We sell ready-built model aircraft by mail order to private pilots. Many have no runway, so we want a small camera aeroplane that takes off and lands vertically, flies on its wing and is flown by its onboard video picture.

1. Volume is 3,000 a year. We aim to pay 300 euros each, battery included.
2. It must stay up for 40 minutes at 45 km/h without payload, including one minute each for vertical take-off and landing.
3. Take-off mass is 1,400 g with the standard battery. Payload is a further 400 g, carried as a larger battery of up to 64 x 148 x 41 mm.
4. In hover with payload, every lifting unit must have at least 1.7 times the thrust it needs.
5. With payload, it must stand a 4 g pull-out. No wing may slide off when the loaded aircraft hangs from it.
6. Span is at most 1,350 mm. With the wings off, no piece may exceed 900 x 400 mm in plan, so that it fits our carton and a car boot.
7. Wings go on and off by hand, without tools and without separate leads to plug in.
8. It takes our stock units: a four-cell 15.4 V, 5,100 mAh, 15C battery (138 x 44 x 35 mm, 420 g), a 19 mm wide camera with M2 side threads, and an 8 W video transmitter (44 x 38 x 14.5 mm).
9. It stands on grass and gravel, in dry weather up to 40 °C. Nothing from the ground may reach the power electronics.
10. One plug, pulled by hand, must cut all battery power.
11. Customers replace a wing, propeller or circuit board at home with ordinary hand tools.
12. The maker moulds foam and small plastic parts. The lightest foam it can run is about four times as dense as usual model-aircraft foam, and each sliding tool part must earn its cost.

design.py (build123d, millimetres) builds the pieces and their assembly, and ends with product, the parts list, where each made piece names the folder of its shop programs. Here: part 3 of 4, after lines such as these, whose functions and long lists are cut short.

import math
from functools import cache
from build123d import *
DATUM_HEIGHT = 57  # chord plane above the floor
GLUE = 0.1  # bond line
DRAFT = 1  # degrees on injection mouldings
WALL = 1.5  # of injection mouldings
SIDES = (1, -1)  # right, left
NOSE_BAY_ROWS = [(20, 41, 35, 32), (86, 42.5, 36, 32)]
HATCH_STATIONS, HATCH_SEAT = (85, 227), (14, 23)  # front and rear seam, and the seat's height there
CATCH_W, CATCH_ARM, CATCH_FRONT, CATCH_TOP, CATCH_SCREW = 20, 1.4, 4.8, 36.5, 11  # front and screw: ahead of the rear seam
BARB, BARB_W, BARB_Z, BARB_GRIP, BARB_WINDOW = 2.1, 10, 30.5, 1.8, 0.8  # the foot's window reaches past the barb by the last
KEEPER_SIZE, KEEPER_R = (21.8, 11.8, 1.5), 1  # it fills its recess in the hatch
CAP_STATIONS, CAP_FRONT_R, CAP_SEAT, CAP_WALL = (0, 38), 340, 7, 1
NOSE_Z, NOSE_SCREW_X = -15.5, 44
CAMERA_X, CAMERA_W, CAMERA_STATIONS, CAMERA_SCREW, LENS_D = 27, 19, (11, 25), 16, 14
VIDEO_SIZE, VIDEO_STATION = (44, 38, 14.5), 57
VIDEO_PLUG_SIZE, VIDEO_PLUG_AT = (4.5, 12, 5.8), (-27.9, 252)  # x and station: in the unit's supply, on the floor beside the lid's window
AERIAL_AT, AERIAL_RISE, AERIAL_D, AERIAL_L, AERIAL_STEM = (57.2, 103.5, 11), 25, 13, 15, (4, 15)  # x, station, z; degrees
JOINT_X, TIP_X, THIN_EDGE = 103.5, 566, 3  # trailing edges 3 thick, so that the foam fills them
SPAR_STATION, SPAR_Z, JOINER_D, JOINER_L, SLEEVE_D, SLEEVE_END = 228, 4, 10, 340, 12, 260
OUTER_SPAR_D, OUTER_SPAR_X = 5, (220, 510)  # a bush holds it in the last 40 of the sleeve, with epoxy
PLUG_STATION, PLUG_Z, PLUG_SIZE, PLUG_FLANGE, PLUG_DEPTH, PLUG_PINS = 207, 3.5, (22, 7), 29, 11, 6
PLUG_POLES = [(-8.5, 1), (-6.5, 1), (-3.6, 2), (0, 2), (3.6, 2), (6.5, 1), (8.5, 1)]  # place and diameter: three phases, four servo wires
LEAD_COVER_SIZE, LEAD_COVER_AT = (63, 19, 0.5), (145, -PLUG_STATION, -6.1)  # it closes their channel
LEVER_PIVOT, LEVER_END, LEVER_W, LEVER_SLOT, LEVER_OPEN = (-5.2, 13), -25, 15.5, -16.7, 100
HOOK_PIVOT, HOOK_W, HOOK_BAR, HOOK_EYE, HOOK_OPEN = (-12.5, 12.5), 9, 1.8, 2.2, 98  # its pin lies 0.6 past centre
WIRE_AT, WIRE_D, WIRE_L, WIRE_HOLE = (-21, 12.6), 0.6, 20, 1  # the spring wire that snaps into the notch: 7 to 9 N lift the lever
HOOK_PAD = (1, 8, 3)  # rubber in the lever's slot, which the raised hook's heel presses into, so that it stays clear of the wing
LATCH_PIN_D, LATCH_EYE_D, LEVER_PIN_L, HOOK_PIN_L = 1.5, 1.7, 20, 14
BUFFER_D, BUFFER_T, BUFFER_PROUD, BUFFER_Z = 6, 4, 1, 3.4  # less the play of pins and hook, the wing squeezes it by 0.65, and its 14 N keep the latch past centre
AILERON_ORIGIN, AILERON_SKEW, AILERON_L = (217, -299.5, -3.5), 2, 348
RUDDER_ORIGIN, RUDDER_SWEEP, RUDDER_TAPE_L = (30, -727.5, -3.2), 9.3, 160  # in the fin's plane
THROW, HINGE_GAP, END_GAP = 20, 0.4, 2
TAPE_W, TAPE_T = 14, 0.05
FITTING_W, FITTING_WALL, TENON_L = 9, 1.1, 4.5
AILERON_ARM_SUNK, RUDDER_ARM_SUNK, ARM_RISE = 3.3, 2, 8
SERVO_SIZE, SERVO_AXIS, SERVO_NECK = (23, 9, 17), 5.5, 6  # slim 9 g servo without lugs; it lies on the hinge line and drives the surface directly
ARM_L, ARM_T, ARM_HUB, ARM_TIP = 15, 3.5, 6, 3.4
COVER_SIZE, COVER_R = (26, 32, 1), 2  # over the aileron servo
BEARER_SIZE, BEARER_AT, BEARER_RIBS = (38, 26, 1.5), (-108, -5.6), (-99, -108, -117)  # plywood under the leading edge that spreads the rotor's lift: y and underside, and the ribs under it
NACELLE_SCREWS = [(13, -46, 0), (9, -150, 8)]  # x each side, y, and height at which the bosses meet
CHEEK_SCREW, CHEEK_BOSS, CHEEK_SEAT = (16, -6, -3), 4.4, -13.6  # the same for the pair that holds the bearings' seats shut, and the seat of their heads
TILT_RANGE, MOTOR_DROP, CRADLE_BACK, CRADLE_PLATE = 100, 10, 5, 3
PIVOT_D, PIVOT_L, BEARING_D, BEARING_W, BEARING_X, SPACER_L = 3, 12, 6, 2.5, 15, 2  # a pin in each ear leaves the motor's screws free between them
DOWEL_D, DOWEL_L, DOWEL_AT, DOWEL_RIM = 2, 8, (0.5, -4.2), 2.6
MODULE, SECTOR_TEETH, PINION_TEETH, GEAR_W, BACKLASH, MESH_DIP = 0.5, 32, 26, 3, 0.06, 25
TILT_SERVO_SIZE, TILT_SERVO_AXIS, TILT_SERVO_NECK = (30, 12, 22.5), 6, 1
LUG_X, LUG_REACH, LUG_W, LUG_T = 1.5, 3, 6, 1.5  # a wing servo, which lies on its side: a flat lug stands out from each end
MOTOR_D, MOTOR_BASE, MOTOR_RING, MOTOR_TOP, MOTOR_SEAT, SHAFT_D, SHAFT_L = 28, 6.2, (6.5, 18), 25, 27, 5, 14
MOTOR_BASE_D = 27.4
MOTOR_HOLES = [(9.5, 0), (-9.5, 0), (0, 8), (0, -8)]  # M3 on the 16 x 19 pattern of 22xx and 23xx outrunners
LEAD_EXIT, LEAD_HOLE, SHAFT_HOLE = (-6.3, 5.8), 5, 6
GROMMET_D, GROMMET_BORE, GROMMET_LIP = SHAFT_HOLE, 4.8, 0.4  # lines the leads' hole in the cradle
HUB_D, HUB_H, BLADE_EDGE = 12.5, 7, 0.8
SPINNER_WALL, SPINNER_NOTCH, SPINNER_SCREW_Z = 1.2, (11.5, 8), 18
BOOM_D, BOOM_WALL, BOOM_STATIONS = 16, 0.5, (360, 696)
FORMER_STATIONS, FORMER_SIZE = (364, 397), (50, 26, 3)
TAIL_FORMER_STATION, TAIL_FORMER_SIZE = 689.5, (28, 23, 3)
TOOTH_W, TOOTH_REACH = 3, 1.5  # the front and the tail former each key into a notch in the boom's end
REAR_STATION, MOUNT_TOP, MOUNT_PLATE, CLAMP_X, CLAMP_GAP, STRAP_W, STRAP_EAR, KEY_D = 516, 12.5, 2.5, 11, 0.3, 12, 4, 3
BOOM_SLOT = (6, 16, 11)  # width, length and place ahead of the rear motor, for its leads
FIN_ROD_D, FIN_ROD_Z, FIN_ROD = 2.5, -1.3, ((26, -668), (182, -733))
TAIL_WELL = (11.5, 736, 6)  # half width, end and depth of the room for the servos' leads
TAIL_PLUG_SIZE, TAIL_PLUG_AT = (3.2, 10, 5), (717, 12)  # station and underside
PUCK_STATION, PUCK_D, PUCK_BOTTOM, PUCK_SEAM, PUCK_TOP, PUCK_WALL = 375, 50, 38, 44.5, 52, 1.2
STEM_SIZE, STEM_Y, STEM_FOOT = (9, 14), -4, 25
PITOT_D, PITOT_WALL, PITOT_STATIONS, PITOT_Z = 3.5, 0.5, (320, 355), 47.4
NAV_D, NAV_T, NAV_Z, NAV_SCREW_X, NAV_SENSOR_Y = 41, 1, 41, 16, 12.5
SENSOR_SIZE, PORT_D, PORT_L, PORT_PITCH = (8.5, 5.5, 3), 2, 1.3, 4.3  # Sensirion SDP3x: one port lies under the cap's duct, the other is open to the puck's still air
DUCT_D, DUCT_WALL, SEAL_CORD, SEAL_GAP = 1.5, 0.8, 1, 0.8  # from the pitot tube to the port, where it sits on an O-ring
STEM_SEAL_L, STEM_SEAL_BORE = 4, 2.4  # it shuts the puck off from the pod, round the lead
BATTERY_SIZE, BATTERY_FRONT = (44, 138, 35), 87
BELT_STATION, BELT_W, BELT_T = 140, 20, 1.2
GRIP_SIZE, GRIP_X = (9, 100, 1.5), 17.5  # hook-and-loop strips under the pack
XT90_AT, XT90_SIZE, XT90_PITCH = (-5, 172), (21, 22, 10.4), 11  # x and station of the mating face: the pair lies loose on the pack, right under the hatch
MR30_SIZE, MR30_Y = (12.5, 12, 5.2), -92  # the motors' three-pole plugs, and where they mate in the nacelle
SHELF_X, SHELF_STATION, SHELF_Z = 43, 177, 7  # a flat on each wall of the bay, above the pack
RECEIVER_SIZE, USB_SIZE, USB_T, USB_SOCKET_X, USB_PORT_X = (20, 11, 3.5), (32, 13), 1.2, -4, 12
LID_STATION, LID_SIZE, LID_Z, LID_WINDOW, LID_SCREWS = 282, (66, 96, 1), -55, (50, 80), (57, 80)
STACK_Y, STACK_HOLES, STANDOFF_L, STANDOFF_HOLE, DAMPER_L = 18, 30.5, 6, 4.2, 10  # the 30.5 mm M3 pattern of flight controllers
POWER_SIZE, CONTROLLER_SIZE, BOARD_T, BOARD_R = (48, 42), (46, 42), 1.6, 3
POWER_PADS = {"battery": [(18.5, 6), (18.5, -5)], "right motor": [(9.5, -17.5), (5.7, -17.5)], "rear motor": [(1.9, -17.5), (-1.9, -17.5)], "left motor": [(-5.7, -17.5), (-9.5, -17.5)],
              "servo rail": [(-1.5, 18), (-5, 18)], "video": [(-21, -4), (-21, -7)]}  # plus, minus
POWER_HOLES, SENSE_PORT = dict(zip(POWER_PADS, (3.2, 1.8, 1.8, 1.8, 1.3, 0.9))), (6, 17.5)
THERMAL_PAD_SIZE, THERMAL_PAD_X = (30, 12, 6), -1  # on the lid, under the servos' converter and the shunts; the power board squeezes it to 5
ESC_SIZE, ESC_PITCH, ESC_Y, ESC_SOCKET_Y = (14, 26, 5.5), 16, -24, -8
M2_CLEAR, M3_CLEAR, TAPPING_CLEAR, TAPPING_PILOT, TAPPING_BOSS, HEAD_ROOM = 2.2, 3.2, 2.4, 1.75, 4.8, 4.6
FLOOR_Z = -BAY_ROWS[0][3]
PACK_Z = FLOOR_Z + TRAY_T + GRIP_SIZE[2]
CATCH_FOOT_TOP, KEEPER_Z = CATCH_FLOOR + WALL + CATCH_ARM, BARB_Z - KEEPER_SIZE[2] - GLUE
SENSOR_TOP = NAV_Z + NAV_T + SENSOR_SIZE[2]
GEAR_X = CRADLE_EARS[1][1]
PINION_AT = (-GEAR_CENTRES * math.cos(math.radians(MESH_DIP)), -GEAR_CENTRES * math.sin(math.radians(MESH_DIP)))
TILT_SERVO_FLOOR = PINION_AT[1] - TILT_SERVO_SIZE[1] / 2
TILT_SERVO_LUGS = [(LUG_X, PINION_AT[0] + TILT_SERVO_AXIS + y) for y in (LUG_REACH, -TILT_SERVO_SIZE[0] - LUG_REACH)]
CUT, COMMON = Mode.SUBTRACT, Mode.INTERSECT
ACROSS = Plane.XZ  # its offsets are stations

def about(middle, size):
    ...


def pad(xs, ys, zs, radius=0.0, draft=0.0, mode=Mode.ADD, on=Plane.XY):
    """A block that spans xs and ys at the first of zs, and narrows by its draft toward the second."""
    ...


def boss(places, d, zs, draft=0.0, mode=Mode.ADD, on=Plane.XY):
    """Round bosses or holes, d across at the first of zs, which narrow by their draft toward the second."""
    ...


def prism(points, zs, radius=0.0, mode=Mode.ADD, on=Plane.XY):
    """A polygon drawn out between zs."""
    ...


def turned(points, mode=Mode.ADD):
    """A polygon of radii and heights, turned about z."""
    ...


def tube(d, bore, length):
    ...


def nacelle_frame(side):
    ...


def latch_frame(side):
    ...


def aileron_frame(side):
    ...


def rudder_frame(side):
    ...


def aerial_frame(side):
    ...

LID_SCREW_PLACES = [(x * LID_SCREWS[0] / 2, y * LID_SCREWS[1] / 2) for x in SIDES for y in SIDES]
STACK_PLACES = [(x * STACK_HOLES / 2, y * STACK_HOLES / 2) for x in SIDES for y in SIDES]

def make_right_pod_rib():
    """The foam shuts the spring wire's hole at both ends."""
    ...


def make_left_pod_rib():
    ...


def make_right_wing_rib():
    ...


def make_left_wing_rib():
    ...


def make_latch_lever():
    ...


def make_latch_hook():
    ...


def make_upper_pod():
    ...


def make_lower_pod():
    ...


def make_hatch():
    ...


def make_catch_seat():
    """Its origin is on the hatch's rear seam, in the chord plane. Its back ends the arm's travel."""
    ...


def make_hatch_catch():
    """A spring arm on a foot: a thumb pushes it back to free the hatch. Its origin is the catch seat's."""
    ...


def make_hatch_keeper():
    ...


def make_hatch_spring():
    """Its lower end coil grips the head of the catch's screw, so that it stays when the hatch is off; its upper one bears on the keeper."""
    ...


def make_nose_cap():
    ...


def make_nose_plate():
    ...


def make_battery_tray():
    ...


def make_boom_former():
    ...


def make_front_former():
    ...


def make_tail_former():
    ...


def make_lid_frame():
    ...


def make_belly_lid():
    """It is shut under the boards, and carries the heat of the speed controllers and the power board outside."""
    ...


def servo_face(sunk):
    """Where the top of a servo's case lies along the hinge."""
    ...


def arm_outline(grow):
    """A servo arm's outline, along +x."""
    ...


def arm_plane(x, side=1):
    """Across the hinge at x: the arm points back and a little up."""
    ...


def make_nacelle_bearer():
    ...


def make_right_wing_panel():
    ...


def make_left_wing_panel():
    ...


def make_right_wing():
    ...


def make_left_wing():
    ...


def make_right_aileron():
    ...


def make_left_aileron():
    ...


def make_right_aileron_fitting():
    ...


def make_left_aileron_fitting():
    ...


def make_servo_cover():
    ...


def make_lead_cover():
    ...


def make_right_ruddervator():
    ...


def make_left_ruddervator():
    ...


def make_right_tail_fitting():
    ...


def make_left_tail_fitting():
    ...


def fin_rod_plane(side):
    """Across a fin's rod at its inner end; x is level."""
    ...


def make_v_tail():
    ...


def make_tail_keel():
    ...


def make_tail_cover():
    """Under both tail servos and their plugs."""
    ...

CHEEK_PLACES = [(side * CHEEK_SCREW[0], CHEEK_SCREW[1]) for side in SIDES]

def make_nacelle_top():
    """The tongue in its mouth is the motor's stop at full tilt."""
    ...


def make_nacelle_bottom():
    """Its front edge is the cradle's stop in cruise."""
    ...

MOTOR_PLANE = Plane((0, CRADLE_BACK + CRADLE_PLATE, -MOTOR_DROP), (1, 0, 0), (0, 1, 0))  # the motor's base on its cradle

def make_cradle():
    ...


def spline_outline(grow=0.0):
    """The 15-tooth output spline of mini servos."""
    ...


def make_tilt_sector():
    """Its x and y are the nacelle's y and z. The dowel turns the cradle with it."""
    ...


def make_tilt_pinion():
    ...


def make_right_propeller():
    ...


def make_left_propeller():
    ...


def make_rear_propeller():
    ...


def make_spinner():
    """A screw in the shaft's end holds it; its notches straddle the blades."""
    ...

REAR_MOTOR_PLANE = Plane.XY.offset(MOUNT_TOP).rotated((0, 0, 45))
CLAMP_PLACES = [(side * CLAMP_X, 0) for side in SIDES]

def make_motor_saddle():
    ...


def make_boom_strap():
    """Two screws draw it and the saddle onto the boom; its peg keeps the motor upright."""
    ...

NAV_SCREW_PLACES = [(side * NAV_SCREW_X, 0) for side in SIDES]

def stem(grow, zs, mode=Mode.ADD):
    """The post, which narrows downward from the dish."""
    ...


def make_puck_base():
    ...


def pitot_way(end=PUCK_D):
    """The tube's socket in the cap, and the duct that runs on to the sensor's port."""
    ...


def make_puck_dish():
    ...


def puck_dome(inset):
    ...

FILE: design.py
def make_puck_cap():
    with BuildPart() as cap:
        add(puck_dome(0))
        with Locations(Location((0, -PUCK_D / 2 + 7, PUCK_TOP - 2), (90 + 5, 0, 0))):  # the blister over the static port
            Cylinder(2, 7)
        with BuildPart(mode=CUT):
            add(puck_dome(PUCK_WALL))
            under = (SENSOR_TOP + SEAL_GAP, PUCK_TOP)
            boss([(0, NAV_SENSOR_Y)], PORT_D + 2.8, under, -DRAFT, CUT)
            pad(about(0, DUCT_D + 2 * DUCT_WALL), (NAV_SENSOR_Y, PUCK_D), under, draft=-DRAFT, mode=CUT)
            pad(about(0, PITOT_D + 2 * DUCT_WALL), (PUCK_STATION - PITOT_STATIONS[1] - 1, PUCK_D), (PITOT_Z - PITOT_D / 2 - DUCT_WALL, PUCK_TOP), draft=-DRAFT, mode=CUT)
        boss([(0, NAV_SENSOR_Y)], PORT_D + 0.3, (SENSOR_TOP, PITOT_Z + DUCT_D), mode=CUT)
        boss(NAV_SCREW_PLACES, TAPPING_BOSS, (NAV_Z + NAV_T, PUCK_TOP - 1.8), -DRAFT)
        boss(NAV_SCREW_PLACES, TAPPING_PILOT, (NAV_Z, PUCK_TOP - 3), mode=CUT)
        boss([(0, -PUCK_D / 2 + 7)], 1.2, (PUCK_SEAM, PUCK_TOP + 2), mode=CUT)
        add(pitot_way(), mode=CUT)
    return cap.part


def make_pitot_tube():
    return tube(PITOT_D, PITOT_D - 2 * PITOT_WALL, PITOT_STATIONS[1] - PITOT_STATIONS[0])


def make_stem_seal():
    with BuildPart() as seal:
        stem(-PUCK_WALL - 0.1, (STEM_FOOT + STEM_SEAL_L, STEM_FOOT))
        boss([(0, STEM_Y)], STEM_SEAL_BORE, (STEM_FOOT, STEM_FOOT + STEM_SEAL_L), mode=CUT)
    return seal.part


# Circuit boards, bare
def stack_board(size):
    with BuildPart() as board:
        pad(about(0, size[0]), about(0, size[1]), (0, BOARD_T), BOARD_R)
        boss(STACK_PLACES, M3_CLEAR, (0, BOARD_T), mode=CUT)
    return board.part


def make_power_board():
    with BuildPart() as board:
        add(stack_board(POWER_SIZE))
        for name, places in POWER_PADS.items():
            boss(places, POWER_HOLES[name], (0, BOARD_T), mode=CUT)
    return board.part


def make_flight_controller():
    return stack_board(CONTROLLER_SIZE)


def make_navigation_board():
    with BuildPart() as board:
        boss([(0, 0)], NAV_D, (0, NAV_T))
        boss(NAV_SCREW_PLACES, TAPPING_CLEAR, (0, NAV_T), mode=CUT)
    return board.part


def make_usb_board():
    return make_block((*USB_SIZE, USB_T), 1.5)


# Bought units
def make_airspeed_sensor():
    """Its origin is under the port for the pitot pressure."""
    ports = [(0, 0), (-PORT_PITCH, 0)]
    with BuildPart() as sensor:
        pad(about(-PORT_PITCH / 2, SENSOR_SIZE[0]), about(0, SENSOR_SIZE[1]), (0, SENSOR_SIZE[2]), 0.5)
        boss(ports, PORT_D, (SENSOR_SIZE[2], SENSOR_SIZE[2] + PORT_L))
        boss(ports, PORT_D - 0.8, (SENSOR_SIZE[2] + PORT_L, 1), mode=CUT)
    return sensor.part


def make_motor_base():
    with BuildPart() as base:
        turned([(2.1, 0), (MOTOR_D / 2 - 1, 0), (MOTOR_BASE_D / 2, 0.7), (MOTOR_BASE_D / 2, MOTOR_BASE), (MOTOR_D / 2 - 1.5, MOTOR_BASE), (MOTOR_D / 2 - 1.5, 4), (4.5, 4), (4.5, 21), (2.1, 21)])
        boss(MOTOR_HOLES, 3, (0, 4), mode=CUT)
        boss([(x * LEAD_EXIT[0], y * LEAD_EXIT[1]) for x in SIDES for y in SIDES], LEAD_HOLE, (0, 4), mode=CUT)
    return base.part


def make_motor_stator():
    """23 across and 10 high, with twelve coils."""
    with BuildPart() as stator:
        boss([(0, 0)], 23, (7.5, 17.5))
        boss([(0, 0)], 21, (5, 20))
        boss([(0, 0)], 9, (0, 21), mode=CUT)
        with PolarLocations(9.7, 12):
            Box(7, 0.9, 50, mode=CUT)
    return stator.part


def make_motor_ring():
    """The steel ring with its magnets."""
    with BuildPart() as ring:
        turned([(11.75, MOTOR_RING[0]), (MOTOR_D / 2, MOTOR_RING[0]), (MOTOR_D / 2, MOTOR_RING[1]), (11.75, MOTOR_RING[1])])
    return ring.part

def make_motor_bell():
    r, low = MOTOR_D / 2, MOTOR_RING[1]
    with BuildPart() as bell:
        turned([(0, 0.5), (2, 0.5), (2, MOTOR_TOP - 2), (r - 2, MOTOR_TOP - 2), (r - 2, low), (r, low), (r, MOTOR_TOP - 2.5), (r - 1, MOTOR_TOP), (5.5, MOTOR_TOP), (5.5, MOTOR_SEAT),
                (SHAFT_D / 2, MOTOR_SEAT), (SHAFT_D / 2, MOTOR_SEAT + SHAFT_L - 0.5), (SHAFT_D / 2 - 0.5, MOTOR_SEAT + SHAFT_L), (0, MOTOR_SEAT + SHAFT_L)])
        for turn in range(3):  # six cooling windows
            pad(about(0, 8.5), about(low + 3, 2.6), (-r, r), 1.2, mode=CUT, on=ACROSS.rotated((0, 0, 30 + 60 * turn)))
        boss([(0, 0)], 4, (0.5, MOTOR_TOP))
        boss([(0, 0)], 2, (MOTOR_SEAT + SHAFT_L, MOTOR_SEAT + SHAFT_L - 7), mode=CUT)
    return bell.part


def servo_case(size, axis, collar):
    """The output's axis is z, the case hangs under z = 0 and its long end points to +x."""
    pad((-axis, size[0] - axis), about(0, size[1]), (0, -size[2]), 0.8)
    boss([(0, 0)], 7.5, (0, collar))
    boss([(0, 0)], 4.1, (collar, -3), mode=CUT)


TILT_SERVO_PLANE = Plane((GEAR_X - TILT_SERVO_NECK, *PINION_AT), (0, -1, 0), (1, 0, 0))


def make_tilt_servo_case():
    lugs = [TILT_SERVO_PLANE.to_local_coords(Vector(x, y, 0)) for x, y in TILT_SERVO_LUGS]
    flank = (-TILT_SERVO_SIZE[1] / 2, LUG_T - TILT_SERVO_SIZE[1] / 2)
    with BuildPart() as case:
        servo_case(TILT_SERVO_SIZE, TILT_SERVO_AXIS, TILT_SERVO_NECK - 0.5)
        pad((lugs[0].X - LUG_W / 2, lugs[1].X + LUG_W / 2), about(lugs[0].Z, LUG_W), flank, LUG_W / 2 - 0.1, on=ACROSS)
        boss([(lug.X, lug.Z) for lug in lugs], TAPPING_CLEAR, flank, mode=CUT, on=ACROSS)
    return case.part


def make_tilt_servo_output():
    """Its origin is the pinion's."""
    with BuildPart() as output:
        boss([(0, 0)], 4, (-TILT_SERVO_NECK - 2.9, -0.4))
        boss([(0, 0)], 5.8, (-0.4, 0))
        extrude(spline_outline(), amount=GEAR_W - 0.1, dir=(0, 0, 1))
        boss([(0, 0)], 2, (GEAR_W, -2.5), mode=CUT)
    return output.part


def make_surface_servo_case():
    with BuildPart() as case:
        servo_case(SERVO_SIZE, SERVO_AXIS, 2)
    return case.part


def make_surface_servo_arm():
    with BuildPart() as arm:
        boss([(0, 0)], 4, (-2.9, 2.2))
        boss([(0, 0)], ARM_HUB - 0.4, (2.2, SERVO_NECK))
        extrude(Plane.XY.offset(SERVO_NECK) * arm_outline(0), amount=ARM_T, dir=(0, 0, 1))
    return arm.part


def make_hinge_tape(length):
    with BuildPart() as tape:
        pad(about(0, length), about(0, TAPE_W), about(0, TAPE_T))
    return tape.part


def make_boom():
    """Its origin is under the rear motor."""
    with BuildPart() as boom:
        ends = [station - REAR_STATION for station in BOOM_STATIONS]
        boss([(0, 0)], BOOM_D, ends, on=ACROSS)
        boss([(0, 0)], BOOM_D - 2 * BOOM_WALL, ends, mode=CUT, on=ACROSS)
        boss([(0, 0)], KEY_D, (0, -BOOM_D), mode=CUT)
        pad(about(0, BOOM_SLOT[0]), about(BOOM_SLOT[2], BOOM_SLOT[1]), (0, BOOM_D), 2.9, mode=CUT)
        for notch in ((BOOM_STATIONS[0] - 1, FORMER_STATIONS[0] + FORMER_SIZE[2]), (TAIL_FORMER_STATION, BOOM_STATIONS[1] + 1)):
            pad(about(0, TOOTH_W + GLUE), [REAR_STATION - station for station in notch], (0, BOOM_D), mode=CUT)
    return boom.part


def wing_connector(way):
    """The face is at x = 0: the socket lies inboard of it (-1), the plug outboard (1)."""
    with BuildPart() as half:
        pad(about(0, PLUG_SIZE[0]), about(0, PLUG_SIZE[1]), (0, way * PLUG_DEPTH), 0.8, on=Plane.YZ)
        pad(about(0, PLUG_FLANGE), about(0, PLUG_SIZE[1]), (way * WALL, way * 2 * WALL), 0.8, on=Plane.YZ)
        for y, d in PLUG_POLES:
            if way > 0:
                boss([(y, 0)], d, (0, 0.5 - PLUG_PINS), on=Plane.YZ)
                boss([(y, 0)], d, (0.5 - PLUG_PINS, -PLUG_PINS), 35, on=Plane.YZ)
            else:
                boss([(y, 0)], d + 0.05, (0, -PLUG_PINS - 1), mode=CUT, on=Plane.YZ)
                boss([(y, 0)], d + 0.8, (0, -0.5), 45, CUT, Plane.YZ)  # lead-in
    return half.part


def make_block(size, radius=1.0):
    with BuildPart() as unit:
        pad(about(0, size[0]), about(0, size[1]), (0, size[2]), radius)
    return unit.part


def make_battery():
    with BuildPart() as pack:
        add(make_block(BATTERY_SIZE, 0))
        fillet(pack.edges().filter_by(Axis.Y), 2)
    return pack.part


def make_battery_strap():
    """Round the battery and the tray; its origin is the tray's."""
    with BuildPart() as strap:
        for grow, mode in ((BELT_T, Mode.ADD), (0, CUT)):
            pad(about(0, BATTERY_SIZE[0] + 2 * grow), (-grow, PACK_Z - FLOOR_Z + BATTERY_SIZE[2] + grow), about(0, BELT_W), 0.2 + grow, mode=mode, on=ACROSS)
    return strap.part


def connector(size, way):
    """The halves lie on z = 0 and meet at y = 0: the plug (1) goes into the shroud of the socket (-1), one way round only."""
    width, length, high = size
    def keyed(less):
        x, low, top, corner = width / 2 - less, less, high - less, high / 4
        return [(-x, low), (x - corner, low), (x, low + corner), (x, top - corner), (x - corner, top), (-x, top)]

    with BuildPart() as half:
        prism(keyed(0), (0, 4 - length if way > 0 else length), on=ACROSS)
        prism(keyed(0.75 if way > 0 else 0.7), (0, length / 2), mode=Mode.ADD if way > 0 else CUT, on=ACROSS)
    return half.part


ESC_SOCKET = Pos(0, ESC_SOCKET_Y + MR30_SIZE[2] / 2, ESC_SIZE[2] + MR30_SIZE[1] - 1) * Rot(90, 0, 0)


def make_speed_controller():
    """The motor's socket stands on its rear end."""
    with BuildPart() as unit:
        add([make_block(ESC_SIZE), ESC_SOCKET * connector(MR30_SIZE, -1)])
    return unit.part


def make_camera():
    """19 mm micro camera, with an M2 hole in each side; its origin is on the lens's axis at the nose."""
    with BuildPart() as camera:
        pad(about(0, CAMERA_W - 0.1), about(0, CAMERA_W), CAMERA_STATIONS, 2, on=ACROSS)
        boss([(0, 0)], LENS_D, (CAMERA_STATIONS[0], 2.5), on=ACROSS)
        boss([(0, 0)], LENS_D - 5, (2.5, 3.5), 45, CUT, ACROSS)
        for side in SIDES:
            boss([(-CAMERA_SCREW, 0)], 2, (side * CAMERA_W / 2, side * (CAMERA_W / 2 - 4)), mode=CUT, on=Plane.YZ)
    return camera.part


def make_aerial():
    with BuildPart() as aerial:
        boss([(0, 0)], AERIAL_D, (0, AERIAL_L))
        chamfer(aerial.edges().group_by(Axis.Z)[0], 3.5)
        fillet(aerial.edges().group_by(Axis.Z)[-1], 3)
        boss([(0, 0)], AERIAL_STEM[0] - 0.1, (0, -AERIAL_STEM[1]))
    return aerial.part


# Standard parts
def make_screw(d, length, head, high, drive, point=0.25):
    """The origin is under the head; drive is a cross, a hex or none."""
    with BuildPart() as screw:
        turned([(0, -length), (max(d / 2 - point, 0.2), -length), (d / 2, -length + point), (d / 2, 0), (head / 2, 0), (head / 2, high), (0, high)])
        fillet(screw.edges().group_by(Axis.Z)[-1].filter_by(GeomType.CIRCLE), (0.5 if drive else 0.15) * high)
        with BuildSketch(Plane.XY.offset(high)):
            if drive == "hex":
                RegularPolygon(0.38 * d, 6)
            elif drive == "cross":
                Rectangle(d, d / 4)
                Rectangle(d / 4, d)
            else:  # knurled
                with PolarLocations(head / 2 + 0.1, 16):
                    Circle(0.35)
        extrude(amount=-high * (0.65 if drive else 1), mode=CUT)
    return screw.part


def make_pin(d, length):
    with BuildPart() as pin:
        boss([(0, 0)], d, (0, length))
        chamfer(pin.edges().filter_by(GeomType.CIRCLE), d / 10)
    return pin.part


def make_propeller_nut():
    with BuildPart() as nut:
        with BuildSketch():
            RegularPolygon(4, 6, major_radius=False)
            Circle(SHAFT_D / 2, mode=CUT)
        extrude(amount=4.7)
        boss([(0, 0)], 7.5, (4.7, 6.2), 20)
        boss([(0, 0)], SHAFT_D, (0, 6.2), mode=CUT)
    return nut.part


def make_standoff():
    """Self-clinching, tapped through; z = 0 is the lid's outer face."""
    with BuildPart() as standoff:
        turned([(1.5, 0), (STANDOFF_HOLE / 2, 0), (STANDOFF_HOLE / 2, STANDOFF_L), (1.5, STANDOFF_L)])
    return standoff.part


def make_damper():
    """Rubber post, with an M3 stud below and an M3 thread above."""
    with BuildPart() as damper:
        turned([(0, -5), (1.5, -5), (1.5, 0), (3.25, 0), (3.25, DAMPER_L), (1.5, DAMPER_L), (1.5, DAMPER_L - 5), (0, DAMPER_L - 5)])
    return damper.part


def make_grommet():
    """Its origin is on the cradle's front, and its lip lies behind the plate."""
    bore, r, lip = GROMMET_BORE / 2, GROMMET_D / 2 - 0.02, GROMMET_D / 2 + GROMMET_LIP
    with BuildPart() as grommet:
        turned([(bore, 0), (r, 0), (r, -CRADLE_PLATE), (lip, -CRADLE_PLATE), (lip, -CRADLE_PLATE - 1), (bore, -CRADLE_PLATE - 1)])
    return grommet.part


def make_port_seal():
    """O-ring 2 x 1."""
    with BuildPart() as ring:
        Torus((PORT_D + SEAL_CORD) / 2, SEAL_CORD / 2)
    return ring.part


def make_insert():
    with BuildPart() as insert:
        turned([(1, 0), (1.5, 0), (1.5, -3), (1, -3)])
    return insert.part


def foam(folder):
    return made(folder, "foam", "#c4c4c6 plastic")


def made(folder, material, finish="#262628 plastic"):
    return {"folder": folder, "material": material, "finish": finish}


def bought(name, material, finish, grams, *threads):
    return {"bought": name, "material": material, "finish": finish, "grams": grams, **({"threads": list(threads)} if threads else {})}


def thread(male, d, start, end):
    return {"male": male, "d": d, "pitch": {2: 0.4, 3: 0.5, 5: 0.8}[d], "from": list(start), "to": list(end)}


def spot(frame, *point):
    return [round(v, 3) for v in (frame * Pos(*point)).position]


def heading(frame, *way):
    return [round(v, 5) for v in (frame * Pos(*way)).position - frame.position]


if __name__ == "__main__":
    air, flip = Pos(0, 0, DATUM_HEIGHT), Rot(180, 0, 0)
    along_x, along_y = Rot(0, 90, 0), Rot(-90, 0, 0)  # they lay a piece's z along that axis
    nacelles = [air * nacelle_frame(side) for side in SIDES]
    latches = [air * latch_frame(side) for side in SIDES]
    plugs = [air * Pos(side * JOINT_X, -PLUG_STATION, PLUG_Z) * Rot(0, 0, 90 - 90 * side) for side in SIDES]
    ailerons = [air * aileron_frame(side) for side in SIDES]
    rudders = [air * rudder_frame(side) for side in SIDES]
    surfaces = [*zip(ailerons, SIDES, [AILERON_ARM_SUNK] * 2), *zip(rudders, SIDES, [RUDDER_ARM_SUNK] * 2)]
    mount = air * Pos(0, -REAR_STATION)
    motors = [*(nacelle * MOTOR_PLANE.location for nacelle in nacelles), mount * REAR_MOTOR_PLANE.location]
    rotors = [motor * Pos(0, 0, MOTOR_SEAT) * Rot(0, 0, turn) for motor, turn in zip(motors, (0, 0, 45))]
    sectors = [nacelle * Plane.YZ.offset(GEAR_X).location for nacelle in nacelles]
    pinions = [sector * Pos(*PINION_AT) for sector in sectors]
    bearings = [nacelle * Rot(0, side * 90, 0) * Pos(0, 0, BEARING_X) for nacelle in nacelles for side in SIDES]
    catch = air * Pos(0, -HATCH_STATIONS[1])
    tray = air * Pos(0, -BELT_STATION, FLOOR_Z)
    battery = air * Pos(0, -BATTERY_FRONT - BATTERY_SIZE[1] / 2, PACK_Z)
    power_plug = air * Pos(XT90_AT[0], -XT90_AT[1], PACK_Z + BATTERY_SIZE[2])
    usb, receiver = (air * Plane((side * SHELF_X, -SHELF_STATION, SHELF_Z), (0, -1, 0), (-side, 0, 0)).location for side in SIDES)
    spars = [air * Pos(0, -SPAR_STATION, SPAR_Z) * Rot(0, side * 90, 0) for side in SIDES]
    bearers = [nacelle * Pos(0, *BEARER_AT) for nacelle in nacelles]
    motor_plugs = [nacelle * Pos(side, MR30_Y, BEARER_AT[1] + BEARER_SIZE[2]) for nacelle, side in zip(nacelles, SIDES)]
    tail_plugs = [air * Pos(side * (TAIL_WELL[0] - TAIL_PLUG_SIZE[0] / 2), -TAIL_PLUG_AT[0], TAIL_PLUG_AT[1]) for side in SIDES]
    video = air * Pos(0, -VIDEO_STATION, -NOSE_BAY_ROWS[0][3])
    video_plug = air * Pos(VIDEO_PLUG_AT[0], -VIDEO_PLUG_AT[1], FLOOR_Z)
    camera = air * Pos(CAMERA_X, 0, NOSE_Z)
    lid = air * Pos(0, -LID_STATION, LID_Z)
    escs = [lid * Pos(k * ESC_PITCH, ESC_Y, LID_SIZE[2]) for k in (1, -1, 0)]
    power = lid * Pos(0, STACK_Y, STANDOFF_L)
    controller = power * Pos(0, 0, BOARD_T + DAMPER_L)
    puck = air * Pos(0, -PUCK_STATION)
    aileron_tape = (FITTING_W + 1, AILERON_L - 1)
    rudder_tape = (FITTING_W + 1, FITTING_W + 1 + RUDDER_TAPE_L)

    short_screw, long_screw, cheek_screw = (make_screw(2.2, length, 4.2, 1.8, "cross", 0.9) for length in (6.5, 9.5, 16))
    m2_screw, m3_screw = make_screw(2, 4, 4, 1.6, "cross"), make_screw(3, 6, 5.7, 1.65, "hex")
    lever, hook, cradle, spinner, sector, pinion = make_latch_lever(), make_latch_hook(), make_cradle(), make_spinner(), make_tilt_sector(), make_tilt_pinion()
    motor_base, stator, ring, bell = make_motor_base(), make_motor_stator(), make_motor_ring(), make_motor_bell()
    servo_body, servo_arm = make_surface_servo_case(), make_surface_servo_arm()

    assembly = Compound(children=[
        air * make_lower_pod(),  # Lower pod-1
        air * make_upper_pod(),  # Upper pod-1
        air * make_hatch(),  # Hatch-1
        catch * make_catch_seat(),  # Catch seat-1
        catch * make_hatch_catch(),  # Hatch catch-1
        catch * Pos(0, CATCH_SCREW, CATCH_FOOT_TOP) * short_screw,  # Catch screw-1
        catch * Pos(0, CATCH_FRONT + BARB - BARB_GRIP + KEEPER_SIZE[1] / 2, KEEPER_Z) * make_hatch_keeper(),  # Hatch keeper-1
        catch * Pos(0, CATCH_SCREW, CATCH_FOOT_TOP) * make_hatch_spring(),  # Hatch spring-1
        air * make_nose_cap(),  # Nose cap-1
        air * make_nose_plate(),  # Nose plate-1
        *[air * Pos(side * NOSE_SCREW_X, -CAP_SEAT, NOSE_Z) * along_y * make_insert() for side in SIDES],  # Nose insert
        *[air * Pos(side * NOSE_SCREW_X, WALL - CAP_SEAT, NOSE_Z) * along_y * make_screw(2, 5, 6, 2.5, None) for side in SIDES],  # Nose screw
        camera * make_camera(),  # Camera-1
        *[camera * Pos(side * (CAMERA_W / 2 + WALL), -CAMERA_SCREW) * Rot(0, side * 90, 0) * m2_screw for side in SIDES],  # Camera screw
        video * make_block(VIDEO_SIZE, 2),  # Video unit-1
        video_plug * make_block(VIDEO_PLUG_SIZE, 0.5),  # Video plug-1
        *[air * aerial_frame(side) * make_aerial() for side in SIDES],  # Aerial
        tray * make_battery_tray(),  # Battery tray-1
        *[battery * Pos(side * GRIP_X, 0, -GRIP_SIZE[2]) * make_block(GRIP_SIZE) for side in SIDES],  # Battery grip
        battery * make_battery(),  # Battery-1
        tray * make_battery_strap(),  # Battery strap-1
        power_plug * connector(XT90_SIZE, -1),  # Power socket-1
        power_plug * connector(XT90_SIZE, 1),  # Battery plug-1
        receiver * make_block(RECEIVER_SIZE),  # Receiver-1
        usb * make_usb_board(),  # USB board-1
        lid * Pos(0, 0, LID_SIZE[2]) * make_lid_frame(),  # Lid frame-1
        lid * make_belly_lid(),  # Belly lid-1
        *[lid * Pos(*place) * flip * short_screw for place in LID_SCREW_PLACES],  # Lid screw
        *[lid * Pos(0, STACK_Y) * Pos(*place) * make_standoff() for place in STACK_PLACES],  # Standoff
        *[esc * make_speed_controller() for esc in escs],  # Speed controller
        *[place * connector(MR30_SIZE, 1) for place in (*motor_plugs, *(esc * ESC_SOCKET for esc in escs))],  # Motor plug
        *[place * connector(MR30_SIZE, -1) for place in motor_plugs],  # Motor socket
        lid * Pos(THERMAL_PAD_X, STACK_Y, LID_SIZE[2]) * make_block(THERMAL_PAD_SIZE),  # Thermal pad-1
        power * make_power_board(),  # Power board-1
        *[power * Pos(*place, BOARD_T) * make_damper() for place in STACK_PLACES],  # Damper
        controller * make_flight_controller(),  # Flight controller-1
        *[controller * Pos(*place, BOARD_T) * m3_screw for place in STACK_PLACES],  # Board screw
        puck * make_puck_base(),  # Puck base-1
        puck * make_puck_dish(),  # Puck dish-1
        puck * make_puck_cap(),  # Puck cap-1
        puck * Pos(0, 0, NAV_Z) * make_navigation_board(),  # Navigation board-1
        *[puck * Pos(*place, NAV_Z - PUCK_WALL) * flip * short_screw for place in NAV_SCREW_PLACES],  # Puck screw
        puck * Pos(0, NAV_SENSOR_Y, NAV_Z + NAV_T) * make_airspeed_sensor(),  # Airspeed sensor-1
        puck * Pos(0, NAV_SENSOR_Y, SENSOR_TOP + SEAL_GAP / 2) * make_port_seal(),  # Port seal-1
        puck * make_stem_seal(),  # Stem seal-1
        air * Pos(0, -PITOT_STATIONS[1], PITOT_Z) * along_y * make_pitot_tube(),  # Pitot tube-1
        air * Pos(-JOINER_L / 2, -SPAR_STATION, SPAR_Z) * along_x * tube(JOINER_D, JOINER_D - 2, JOINER_L),  # Joiner-1
        air * make_right_pod_rib(),  # Right pod rib-1
        air * make_left_pod_rib(),  # Left pod rib-1
        *[plug * wing_connector(-1) for plug in plugs],  # Wing socket
        *[latch * Pos(BUFFER_PROUD - BUFFER_T, 0, BUFFER_Z) * along_x * tube(BUFFER_D, 0, BUFFER_T) for latch in latches],  # Latch buffer
        *[latch * lever for latch in latches],  # Latch lever
        *[latch * hook for latch in latches],  # Latch hook
        *[latch * Pos(WIRE_AT[0], -WIRE_L / 2, WIRE_AT[1]) * along_y * tube(WIRE_D, 0, WIRE_L) for latch in latches],  # Latch wire
        *[latch * Pos(LEVER_SLOT + HOOK_PAD[0] / 2, 0, HOOK_PIVOT[1] - HOOK_EYE) * make_block(HOOK_PAD, 0) for latch in latches],  # Hook pad
        *[latch * Pos(LEVER_PIVOT[0], -LEVER_PIN_L / 2, LEVER_PIVOT[1]) * along_y * make_pin(LATCH_PIN_D, LEVER_PIN_L) for latch in latches],  # Lever pin
        *[latch * Pos(HOOK_PIVOT[0], -HOOK_PIN_L / 2, HOOK_PIVOT[1]) * along_y * tube(LATCH_PIN_D, 0.6 * LATCH_PIN_D, HOOK_PIN_L) for latch in latches],  # Hook pin
        air * make_right_wing(),  # Right wing-1
        air * make_left_wing(),  # Left wing-1
        air * make_right_wing_panel(),  # Right wing panel-1
        air * make_left_wing_panel(),  # Left wing panel-1
        air * make_right_wing_rib(),  # Right wing rib-1
        air * make_left_wing_rib(),  # Left wing rib-1
        *[plug * wing_connector(1) for plug in plugs],  # Wing plug
        *[spar * Pos(0, 0, JOINT_X) * tube(SLEEVE_D, JOINER_D + GLUE, SLEEVE_END - JOINT_X) for spar in spars],  # Spar sleeve
        *[spar * Pos(0, 0, OUTER_SPAR_X[0]) * tube(JOINER_D, OUTER_SPAR_D + GLUE, SLEEVE_END - OUTER_SPAR_X[0]) for spar in spars],  # Spar bush
        *[spar * Pos(0, 0, OUTER_SPAR_X[0]) * tube(OUTER_SPAR_D, 3, OUTER_SPAR_X[1] - OUTER_SPAR_X[0]) for spar in spars],  # Outer spar
        ailerons[0] * make_right_aileron(),  # Right aileron-1
        ailerons[1] * make_left_aileron(),  # Left aileron-1
        ailerons[0] * make_right_aileron_fitting(),  # Right aileron fitting-1
        ailerons[1] * make_left_aileron_fitting(),  # Left aileron fitting-1
        *[hinge * Pos(side * sum(aileron_tape) / 2, 0) * make_hinge_tape(aileron_tape[1] - aileron_tape[0]) for hinge, side in zip(ailerons, SIDES)],  # Aileron tape
        *[hinge * Plane((side * servo_face(sunk), 0, 0), (0, 1, 0), (side, 0, 0)).location * servo_body for hinge, side, sunk in surfaces],  # Surface servo
        *[hinge * arm_plane(servo_face(sunk), side).location * servo_arm for hinge, side, sunk in surfaces],  # Servo arm
        *[hinge * Pos(side * (servo_face(AILERON_ARM_SUNK) + 1 - COVER_SIZE[0] / 2), SERVO_SIZE[0] / 2 - SERVO_AXIS, -SERVO_SIZE[1] / 2 - COVER_SIZE[2]) * make_servo_cover() for hinge, side in zip(ailerons, SIDES)],  # Servo cover
        *[air * Pos(side * LEAD_COVER_AT[0], *LEAD_COVER_AT[1:]) * make_lead_cover() for side in SIDES],  # Lead cover
        *[bearer * make_nacelle_bearer() for bearer in bearers],  # Nacelle bearer
        *[nacelle * make_nacelle_top() for nacelle in nacelles],  # Nacelle top
        *[nacelle * make_nacelle_bottom() for nacelle in nacelles],  # Nacelle bottom
        *[nacelle * Pos(side * x, y, meet - 2) * flip * long_screw for nacelle in nacelles for x, y, meet in NACELLE_SCREWS for side in SIDES],  # Nacelle screw
        *[nacelle * Pos(*place, CHEEK_SEAT) * flip * cheek_screw for nacelle in nacelles for place in CHEEK_PLACES],  # Cheek screw
        *[nacelle * TILT_SERVO_PLANE.location * make_tilt_servo_case() for nacelle in nacelles],  # Tilt servo
        *[nacelle * Pos(*place, TILT_SERVO_FLOOR + LUG_T) * short_screw for nacelle in nacelles for place in TILT_SERVO_LUGS],  # Servo screw
        *[place * make_tilt_servo_output() for place in pinions],  # Tilt servo output
        *[place * pinion for place in pinions],  # Tilt pinion
        *[place * Pos(0, 0, GEAR_W) * make_screw(2, 4, 6.5, 1.4, "cross") for place in pinions],  # Pinion screw
        *[place * sector for place in sectors],  # Tilt sector
        *[nacelle * cradle for nacelle in nacelles],  # Cradle
        *[motor * Pos(*LEAD_EXIT) * make_grommet() for motor in motors[:2]],  # Lead grommet
        *[place * Pos(0, 0, BEARING_W - PIVOT_L) * make_pin(PIVOT_D, PIVOT_L) for place in bearings],  # Pivot pin
        *[place * Pos(*DOWEL_AT, GEAR_W - DOWEL_L) * tube(DOWEL_D, 0.6 * DOWEL_D, DOWEL_L) for place in sectors],  # Sector dowel
        *[place * Pos(0, 0, -SPACER_L) * tube(4, PIVOT_D + 0.1, SPACER_L) for place in bearings],  # Pivot spacer
        *[place * tube(4.2, PIVOT_D, BEARING_W) for place in bearings],  # Bearing inner ring
        *[place * tube(BEARING_D, 4.3, BEARING_W) for place in bearings],  # Bearing outer ring
        *[motor * motor_base for motor in motors],  # Motor base
        *[motor * stator for motor in motors],  # Motor stator
        *[motor * ring for motor in motors],  # Motor ring
        *[motor * bell for motor in motors],  # Motor bell
        *[motor * Pos(*place, -plate) * flip * m3_screw for motor, plate in zip(motors, (CRADLE_PLATE, CRADLE_PLATE, MOUNT_PLATE)) for place in MOTOR_HOLES],  # Motor screw
        rotors[0] * make_right_propeller(),  # Right propeller-1
        rotors[1] * make_left_propeller(),  # Left propeller-1
        rotors[2] * make_rear_propeller(),  # Rear propeller-1
        *[rotor * Pos(0, 0, HUB_H) * make_propeller_nut() for rotor in rotors],  # Propeller nut
        *[rotor * spinner for rotor in rotors],  # Spinner
        *[rotor * Pos(0, 0, SPINNER_SCREW_Z) * make_screw(2, 10, 3.8, 2, "hex") for rotor in rotors],  # Spinner screw
        mount * make_boom(),  # Boom-1
        air * ACROSS.offset(FORMER_STATIONS[0]).location * make_front_former(),  # Front former-1
        air * ACROSS.offset(FORMER_STATIONS[1]).location * make_boom_former(),  # Boom former-1
        air * ACROSS.offset(TAIL_FORMER_STATION).location * make_tail_former(),  # Tail former-1
        mount * make_motor_saddle(),  # Motor saddle-1
        mount * make_boom_strap(),  # Boom strap-1
        *[mount * Pos(*place, -STRAP_EAR) * flip * long_screw for place in CLAMP_PLACES],  # Clamp screw
        air * make_v_tail(),  # V-tail-1
        air * make_tail_keel(),  # Tail keel-1
        air * make_tail_cover(),  # Tail cover-1
        *[place * make_block(TAIL_PLUG_SIZE, 0.5) for place in tail_plugs],  # Tail plug
        *[air * fin_rod_plane(side).location * tube(FIN_ROD_D, 0, math.dist(*FIN_ROD)) for side in SIDES],  # Fin rod
        rudders[0] * make_right_ruddervator(),  # Right ruddervator-1
        rudders[1] * make_left_ruddervator(),  # Left ruddervator-1
        rudders[0] * make_right_tail_fitting(),  # Right tail fitting-1
        rudders[1] * make_left_tail_fitting(),  # Left tail fitting-1
        *[hinge * Pos(side * sum(rudder_tape) / 2, 0) * make_hinge_tape(RUDDER_TAPE_L) for hinge, side in zip(rudders, SIDES)],  # Tail tape
    ])

    LIME, LIME_METAL, BLACK, CARBON = "#b4f000 plastic", "#b4f000 anodised aluminium", "black plastic", "#1c1c1e plastic"
    MOTOR = "brushless outrunner motor 2310, 1250 KV, 4 cells, 30 A, shaft M5"
    TILT_SERVO = "metal-cased wing servo 30 x 12 x 22.5 with two flat lugs, metal gears, 5 V 1.2 A, 0.7 N m, 180 deg"
    SURFACE_SERVO = "slim servo 9 g, 23 x 9 x 17, metal gears, 5 V 0.6 A, 0.22 N m, with its arm"
    BEARING = "ball bearing MR63ZZ 3 x 6 x 2.5"
    pieces = {
        "Lower pod": foam("lower_pod"), "Upper pod": foam("upper_pod"), "Hatch": foam("hatch"),
        "Right wing": foam("right_wing"), "Left wing": foam("left_wing"), "Right wing panel": foam("right_wing_panel"), "Left wing panel": foam("left_wing_panel"),
        "Right aileron": foam("right_aileron"), "Left aileron": foam("left_aileron"),
        "V-tail": foam("v_tail"), "Tail keel": foam("tail_keel"), "Tail cover": foam("tail_cover"),
        "Right ruddervator": foam("right_ruddervator"), "Left ruddervator": foam("left_ruddervator"),
        "Catch seat": made("catch_seat", "ABS"), "Hatch catch": {**made("hatch_catch", "acetal (POM)"), "flexible": True}, "Hatch keeper": made("hatch_keeper", "ABS"),
        "Hatch spring": made("hatch_spring", "stainless steel 304", "steel"),
        "Nose cap": made("nose_cap", "ASA"), "Nose plate": made("nose_plate", "ASA"),
        "Battery tray": made("battery_tray", "plywood", "plywood"), "Boom former": made("boom_former", "plywood", "plywood"), "Front former": made("front_former", "plywood", "plywood"),
        "Tail former": made("tail_former", "plywood", "plywood"), "Nacelle bearer": made("nacelle_bearer", "plywood", "plywood"),
        "Lid frame": made("lid_frame", "ABS"), "Belly lid": made("belly_lid", "aluminium 5052-H32", "black anodised aluminium"), "Servo cover": made("servo_cover", "ABS"), "Lead cover": made("lead_cover", "ABS", "#c4c4c6 plastic"),
        "Power board": made("power_board", "FR4", "green"), "Flight controller": made("flight_controller", "FR4", "green"), "Navigation board": made("navigation_board", "FR4", "green"),
        "USB board": made("usb_board", "FR4", "green"),
        "Puck base": made("puck_base", "ASA"), "Puck dish": made("puck_dish", "ASA"), "Puck cap": made("puck_cap", "ASA"),
        "Pitot tube": made("pitot_tube", "aluminium 6061-T6", "black anodised aluminium"),
        "Right pod rib": made("right_pod_rib", "ASA"), "Left pod rib": made("left_pod_rib", "ASA"), "Right wing rib": made("right_wing_rib", "ASA"), "Left wing rib": made("left_wing_rib", "ASA"),
        "Latch lever": made("latch_lever", "PA6-GF30"), "Latch hook": made("latch_hook", "PA6-GF30"),
        "Right aileron fitting": made("right_aileron_fitting", "ASA", LIME), "Left aileron fitting": made("left_aileron_fitting", "ASA", LIME),
        "Right tail fitting": made("right_tail_fitting", "ASA", LIME), "Left tail fitting": made("left_tail_fitting", "ASA", LIME),
        "Nacelle top": made("nacelle_top", "ASA"), "Nacelle bottom": made("nacelle_bottom", "ASA"),
        "Cradle": made("cradle", "aluminium 6061-T6", LIME_METAL),
        "Tilt sector": made("tilt_sector", "sintered steel", "blackened steel"), "Tilt pinion": made("tilt_pinion", "sintered steel", "blackened steel"),
        "Right propeller": made("right_propeller", "PA6-GF30"), "Left propeller": made("left_propeller", "PA6-GF30"), "Rear propeller": made("rear_propeller", "PA6-GF30"),
        "Spinner": made("spinner", "PA6-GF30"), "Motor saddle": made("motor_saddle", "PA6-GF30"), "Boom strap": made("boom_strap", "PA6-GF30"),
        "Motor base": bought(MOTOR, "aluminium 7075", LIME_METAL, 9, *(thread(False, 3, (*place, 0), (*place, 4)) for place in MOTOR_HOLES)),
        "Motor stator": bought(MOTOR, "copper on silicon steel", "copper", 24),
        "Motor ring": bought(MOTOR, "steel and magnets", "blackened steel", 14),
        "Motor bell": bought(MOTOR, "aluminium and steel", LIME_METAL, 8, thread(True, 5, (0, 0, MOTOR_SEAT), (0, 0, MOTOR_SEAT + SHAFT_L)), thread(False, 2, (0, 0, MOTOR_SEAT + SHAFT_L), (0, 0, MOTOR_SEAT + SHAFT_L - 7))),
        "Tilt servo": bought(TILT_SERVO, "aluminium", "black anodised aluminium", 19),
        "Tilt servo output": bought(TILT_SERVO, "steel", "steel", 0.6, thread(False, 2, (0, 0, GEAR_W - 0.1), (0, 0, -2.5))),
        "Pinion screw": bought("servo horn screw M2 x 4, washer head 6.5", "steel", "zinc steel", 0.3, thread(True, 2, (0, 0, 0), (0, 0, -4))),
        "Surface servo": bought(SURFACE_SERVO, "pa6, glass-filled", BLACK, 8.4), "Servo arm": bought(SURFACE_SERVO, "pa6, glass-filled", BLACK, 0.6),
        "Bearing inner ring": bought(BEARING, "bearing steel", "steel", 0.1), "Bearing outer ring": bought(BEARING, "bearing steel", "steel", 0.2),
        "Sector dowel": bought("slotted spring pin ISO 8752 2 x 8", "spring steel", "blackened steel", 0.1), "Hook pin": bought("slotted spring pin ISO 8752 1.5 x 14", "spring steel", "blackened steel", 0.1),
        "Lead grommet": bought("silicone grommet, bore 4.8, for a 6 hole", "silicone rubber", "black rubber", 0.1),

        "Latch buffer": bought("self-adhesive buffer 6 x 4, silicone, 50 Shore A", "silicone rubber", "black rubber", 0.1),
        "Latch wire": {**bought("straight spring wire 0.6 x 20", "stainless spring steel 301", "steel", 0.05), "flexible": True},
        "Hook pad": bought("self-adhesive pad 8 x 3 x 1, silicone, 50 Shore A", "silicone rubber", "black rubber", 0.03),
        "Thermal pad": bought("self-adhesive thermal gap pad 30 x 12 x 6, insulating silicone, 6 W/mK, 35 Shore 00", "silicone rubber", "grey rubber", 7),
        "Airspeed sensor": bought("differential pressure sensor SDP33, 3.3 V, 1500 Pa, I2C", "pa6, glass-filled", BLACK, 0.2),
        "Stem seal": bought("neutral silicone sealant", "silicone rubber", "black rubber", 0.25),
        "Battery grip": bought("self-adhesive hook-and-loop strip 9 x 100, both halves", "fabric", "black fabric", 0.6),
        "Pivot spacer": bought("spacer sleeve 3.1 x 4 x 2", "brass", "brass", 0.1),
        "Battery": bought("lithium polymer pack, 4 cells, 15.4 V, 5100 mAh, 15C, with balance lead", "lithium polymer cells", "#2a3fa0 plastic", 420),
        "Battery strap": {**bought("hook-and-loop battery strap 20 x 250", "fabric", "black fabric", 5), "flexible": True},
        "Power socket": bought("XT90 connector, male, 90 A", "pa6", "yellow plastic", 7.5), "Battery plug": bought("XT90 connector, female, 90 A", "pa6", "yellow plastic", 7.5),
        "Motor plug": bought("MR30 connector, male, 3 x 30 A", "pa6", "yellow plastic", 1.1), "Motor socket": bought("MR30 connector, female, 3 x 30 A", "pa6", "yellow plastic", 1.1),
        "Tail plug": bought("keyed in-line connector, 3 poles at 1.25, 1 A, both halves", "pa6", "white plastic", 0.2),
        "Video plug": bought("keyed in-line connector, 2 poles at 2, 2 A, both halves", "pa6", "white plastic", 0.5),
        "Wing socket": bought("7-pole wing connector, socket, 3 x 30 A and 4 x 3 A", "pa6", BLACK, 3), "Wing plug": bought("7-pole wing connector, plug, 3 x 30 A and 4 x 3 A", "pa6", BLACK, 3),
        "Speed controller": bought("brushless speed controller 30 A, 2 to 4 cells, 26 x 14, with MR30 socket", "circuit board in shrink tube", BLACK, 8),
        "Receiver": bought("2.4 GHz radio receiver 5 V 0.1 A, serial output", "circuit board in shrink tube", BLACK, 2),
        "Video unit": bought("digital video transmitter 7.4 to 17.6 V 8 W, 3.5 W until armed, 44 x 38", "aluminium", "grey anodised aluminium", 38),
        "Camera": bought("19 mm flight camera 5 V 1 W", "aluminium and glass", BLACK, 8, *(thread(False, 2, (side * (CAMERA_W / 2 - 0.05), -CAMERA_SCREW, 0), (side * (CAMERA_W / 2 - 4), -CAMERA_SCREW, 0)) for side in SIDES)),
        "Aerial": bought("5.8 GHz stub aerial with coaxial lead", "abs", BLACK, 3.5),
        "Boom": bought("carbon tube 16 x 0.5, cut and drilled", "carbon fibre", CARBON, 12.7), "Joiner": bought("carbon tube 10 x 1", "carbon fibre", CARBON, 14.5),
        "Spar sleeve": bought("carbon tube 12 x 10.1", "carbon fibre", CARBON, 8), "Outer spar": bought("carbon tube 5 x 1", "carbon fibre", CARBON, 6), "Fin rod": bought("carbon rod 2.5", "carbon fibre", CARBON, 1.3),
        "Spar bush": bought("carbon tube 10 x 5.1", "carbon fibre", CARBON, 3.6),
        "Aileron tape": {**bought("hinge tape 14 x 0.05", "PET", "#c4c4c6 plastic", 0.35), "flexible": True}, "Tail tape": {**bought("hinge tape 14 x 0.05, short", "PET", "#c4c4c6 plastic", 0.15), "flexible": True},
        "Damper": bought("anti-vibration post M3, 6.5 x 10", "rubber", "black rubber", 0.9, thread(True, 3, (0, 0, 0), (0, 0, -5)), thread(False, 3, (0, 0, DAMPER_L), (0, 0, DAMPER_L - 5))),
        "Nose screw": bought("knurled thumb screw M2 x 5, head 6 x 2.5", "aluminium", "black anodised aluminium", 0.3, thread(True, 2, (0, 0, 0), (0, 0, -5))),
        **{name: {"bought": size} for name, size in {
            "Nose insert": "INSERT M2x3", "Standoff": "STANDOFF M3x6", "Propeller nut": "ISO7040 M5", "Spinner screw": "ISO4762 M2x10", "Motor screw": "ISO7380 M3x6", "Board screw": "ISO7380 M3x6",
            "Camera screw": "ISO7045 M2x4", "Servo screw": "TAPPING 2.2x6.5", "Catch screw": "TAPPING 2.2x6.5", "Lid screw": "TAPPING 2.2x6.5", "Puck screw": "TAPPING 2.2x6.5",
            "Nacelle screw": "TAPPING 2.2x9.5", "Clamp screw": "TAPPING 2.2x9.5", "Cheek screw": "TAPPING 2.2x16", "Pivot pin": "ISO2338 3x12", "Lever pin": "ISO2338 1.5x20", "Port seal": "ORING 2x1"}.items()},
    }

    HANDS = ("right", "left")
    copies = lambda name, *numbers: [f"{name}-{n}" for n in numbers]
    each = lambda n, *names: [f"{name}-{n}" for name in names]
    group = lambda name, n, size: copies(name, *range(size * (n - 1) + 1, size * n + 1))
    propellers = ["Right propeller-1", "Left propeller-1", "Rear propeller-1"]
    step = lambda put, way, travel, **more: {"put": put if isinstance(put, list) else [put], "from": list(way), "travel": travel, **more}
    UP, DOWN, AHEAD, BEHIND, RIGHT, LEFT = (0, 0, 1), (0, 0, -1), (0, 1, 0), (0, -1, 0), (1, 0, 0), (-1, 0, 0)
    bodies, joints, joins, drives, couples, followers, stops, bends = {"frame": ["Lower pod-1"]}, [], [], [], [], [], [], []

    def hinge(name, on, members, frame, at, axis, **more):
        bodies[name] = members
        joints.append({"name": name, "type": "hinge", "on": on, "moves": name, "at": spot(frame, *at), "axis": heading(frame, *axis), **more})

    def glue(base, *others):
        joins.extend([other, base, "glue"] for other in others)

    for n, (hand, side, nacelle, latch) in enumerate(zip(HANDS, SIDES, nacelles, latches), 1):
        Hand = hand.capitalize()
        hinge(f"{hand} tilt", "frame", [*each(n, "Cradle", "Lead grommet", "Tilt sector", "Sector dowel", "Motor base", "Motor stator"), *group("Motor screw", n, 4), *group("Pivot pin", n, 2), *group("Pivot spacer", n, 2), *group("Bearing inner ring", n, 2)],
              nacelle, (0, 0, 0), RIGHT, range=[0, TILT_RANGE])
        hinge(f"{hand} pinion", "frame", each(n, "Tilt servo output", "Tilt pinion", "Pinion screw"), pinions[n - 1], (0, 0, 0), UP)
        couples.append({"follows": f"{hand} pinion", "drive": f"{hand} tilt", "ratio": -SECTOR_TEETH / PINION_TEETH, "between": each(n, "Tilt pinion", "Tilt sector")})
        drives.append({"joint": f"{hand} tilt", "by": each(n, "Tilt servo", "Tilt servo output"), "rated": 0.3, "peak": 0.8, "speed": 320})
        stops.append({"joint": f"{hand} tilt", "at": 0, "between": each(n, "Cradle", "Nacelle bottom")})
        stops.append({"joint": f"{hand} tilt", "at": TILT_RANGE, "between": each(n, "Motor base", "Nacelle top")})
        for name, m, frame, tape in (("aileron", n, ailerons[n - 1], "Aileron tape"), ("ruddervator", n + 2, rudders[n - 1], "Tail tape")):
            flap, end = f"{Hand} {name}-1", f"{Hand} {'aileron' if m == n else 'tail'} fitting-1"
            hinge(f"{hand} {name}", "frame", [flap, end, f"Servo arm-{m}"], frame, (0, 0, 0), RIGHT, range=[-THROW, THROW], flexes=f"{tape}-{n}")
            drives.append({"joint": f"{hand} {name}", "by": each(m, "Surface servo", "Servo arm"), "rated": 0.08, "peak": 0.22, "speed": 500})
            glue(f"{Hand} wing-1" if m == n else "V-tail-1", f"Surface servo-{m}", f"{tape}-{n}")
            glue(flap, end, f"{tape}-{n}")
        # The spring wire holds the shut lever down; fully open, the lever lies against its well's wall, and the pad keeps the lifted hook up.
        hinge(f"{hand} lever", "frame", each(n, "Latch lever", "Hook pin", "Hook pad"), latch, (LEVER_PIVOT[0], 0, LEVER_PIVOT[1]), AHEAD, range=[0, LEVER_OPEN], holds_by=each(n, "Latch wire", "Latch lever"))
        hinge(f"{hand} hook", f"{hand} lever", [f"Latch hook-{n}"], latch, (HOOK_PIVOT[0], 0, HOOK_PIVOT[1]), BEHIND, range=[0, HOOK_OPEN])
        followers.append({"joint": f"{hand} hook", "between": [f"Latch hook-{n}", f"{Hand} wing rib-1"], "toward": -1})
        stops += [{"joint": f"{hand} lever", "at": angle, "between": [f"Latch lever-{n}", f"{Hand} pod rib-1"]} for angle in (0, LEVER_OPEN)]
        bends += [each(n, "Latch wire", "Latch lever"), each(n, "Hook pad", "Latch hook")]
        glue("Upper pod-1", f"{Hand} pod rib-1", *each(n, "Aerial", "Latch buffer"))
        glue(f"{Hand} pod rib-1", f"Lever pin-{n}")
        glue(f"Latch lever-{n}", f"Hook pad-{n}")
        glue(f"{Hand} wing-1", f"{Hand} wing panel-1", f"{Hand} wing rib-1", *each(n, "Spar sleeve", "Outer spar", "Servo cover", "Lead cover", "Nacelle bearer", "Nacelle top"))
        glue(f"{Hand} wing rib-1", f"Wing plug-{n}")
        glue(f"Spar bush-{n}", *each(n, "Spar sleeve", "Outer spar"))
        glue(f"Nacelle bearer-{n}", f"Motor socket-{n}")
        glue(f"Cradle-{n}", f"Lead grommet-{n}")
        glue("V-tail-1", *each(n, "Fin rod", "Tail plug"))
        glue("Battery tray-1", f"Battery grip-{n}")
        joins += [[*each(n, "Hook pin", "Latch lever"), "press"], [*each(n, "Sector dowel", "Cradle"), "press"], [f"Nose insert-{n}", "Nose cap-1", "press"], [*each(n, "Motor plug", "Motor socket"), "press"]]
        for pin, inner in zip(group("Pivot pin", n, 2), group("Bearing inner ring", n, 2)):
            joins += [[pin, f"Cradle-{n}", "press"], [inner, pin, "press"]]
    for n, (name, on, motor, blades) in enumerate(zip(("right rotor", "left rotor", "rear rotor"), ("right tilt", "left tilt", "frame"), motors, propellers), 1):
        hinge(name, on, [*each(n, "Motor bell", "Motor ring", "Propeller nut", "Spinner", "Spinner screw"), blades], motor, (0, 0, 0), UP)
        drives.append({"joint": name, "by": each(n, "Motor stator", "Motor ring"), "rated": 0.15, "peak": 0.22, "speed": 13000 * 6})
    # Screws in metal are thread-locked. The propellers' nuts are self-locking, and the spinners' notches key them to the blades.
    glue("Lower pod-1", "Upper pod-1", "Battery tray-1", "Lid frame-1", "Video unit-1", "Video plug-1", "Nose cap-1", "Boom-1", "Front former-1", "Boom former-1")
    glue("Upper pod-1", "Catch seat-1", "Puck base-1", "Joiner-1", "Receiver-1", "USB board-1")
    glue("Boom-1", "Front former-1", "Boom former-1", "Tail former-1")
    glue("Belly lid-1", "Thermal pad-1", *copies("Speed controller", 1, 2, 3))
    glue("Hatch-1", "Hatch keeper-1")
    glue("Puck dish-1", "Puck base-1", "Stem seal-1")
    glue("Puck cap-1", "Pitot tube-1")
    glue("V-tail-1", "Tail keel-1", "Tail cover-1", "Tail former-1", "Boom-1")
    joins += [["Hatch spring-1", "Catch screw-1", "press"], ["Hatch keeper-1", "Hatch catch-1", "snap"], ["Battery plug-1", "Power socket-1", "press"], ["Power socket-1", "Battery-1", "rests"], ["Airspeed sensor-1", "Navigation board-1", "solder"],
              ["Battery strap-1", "Battery-1", "tie"], ["Battery strap-1", "Battery tray-1", "tie"], ["Boom strap-1", "Boom-1", "clamp"],
              *([standoff, "Belly lid-1", "press"] for standoff in group("Standoff", 1, 4)), *([f"Motor plug-{n + 2}", f"Speed controller-{n}", "press"] for n in (1, 2, 3))]
    springs = [{"copy": "Hatch spring-1", "from": ["frame", spot(catch, 0, CATCH_SCREW, CATCH_FOOT_TOP)], "to": ["frame", spot(catch, 0, CATCH_SCREW, KEEPER_Z)]}]

    order = []
    for n, motor in enumerate(motors, 1):  # the three motors, as they are bought
        order.append({"group": f"motor {n}", "steps": [{"put": each(n, "Motor base", "Motor stator", "Motor ring", "Motor bell")}]})
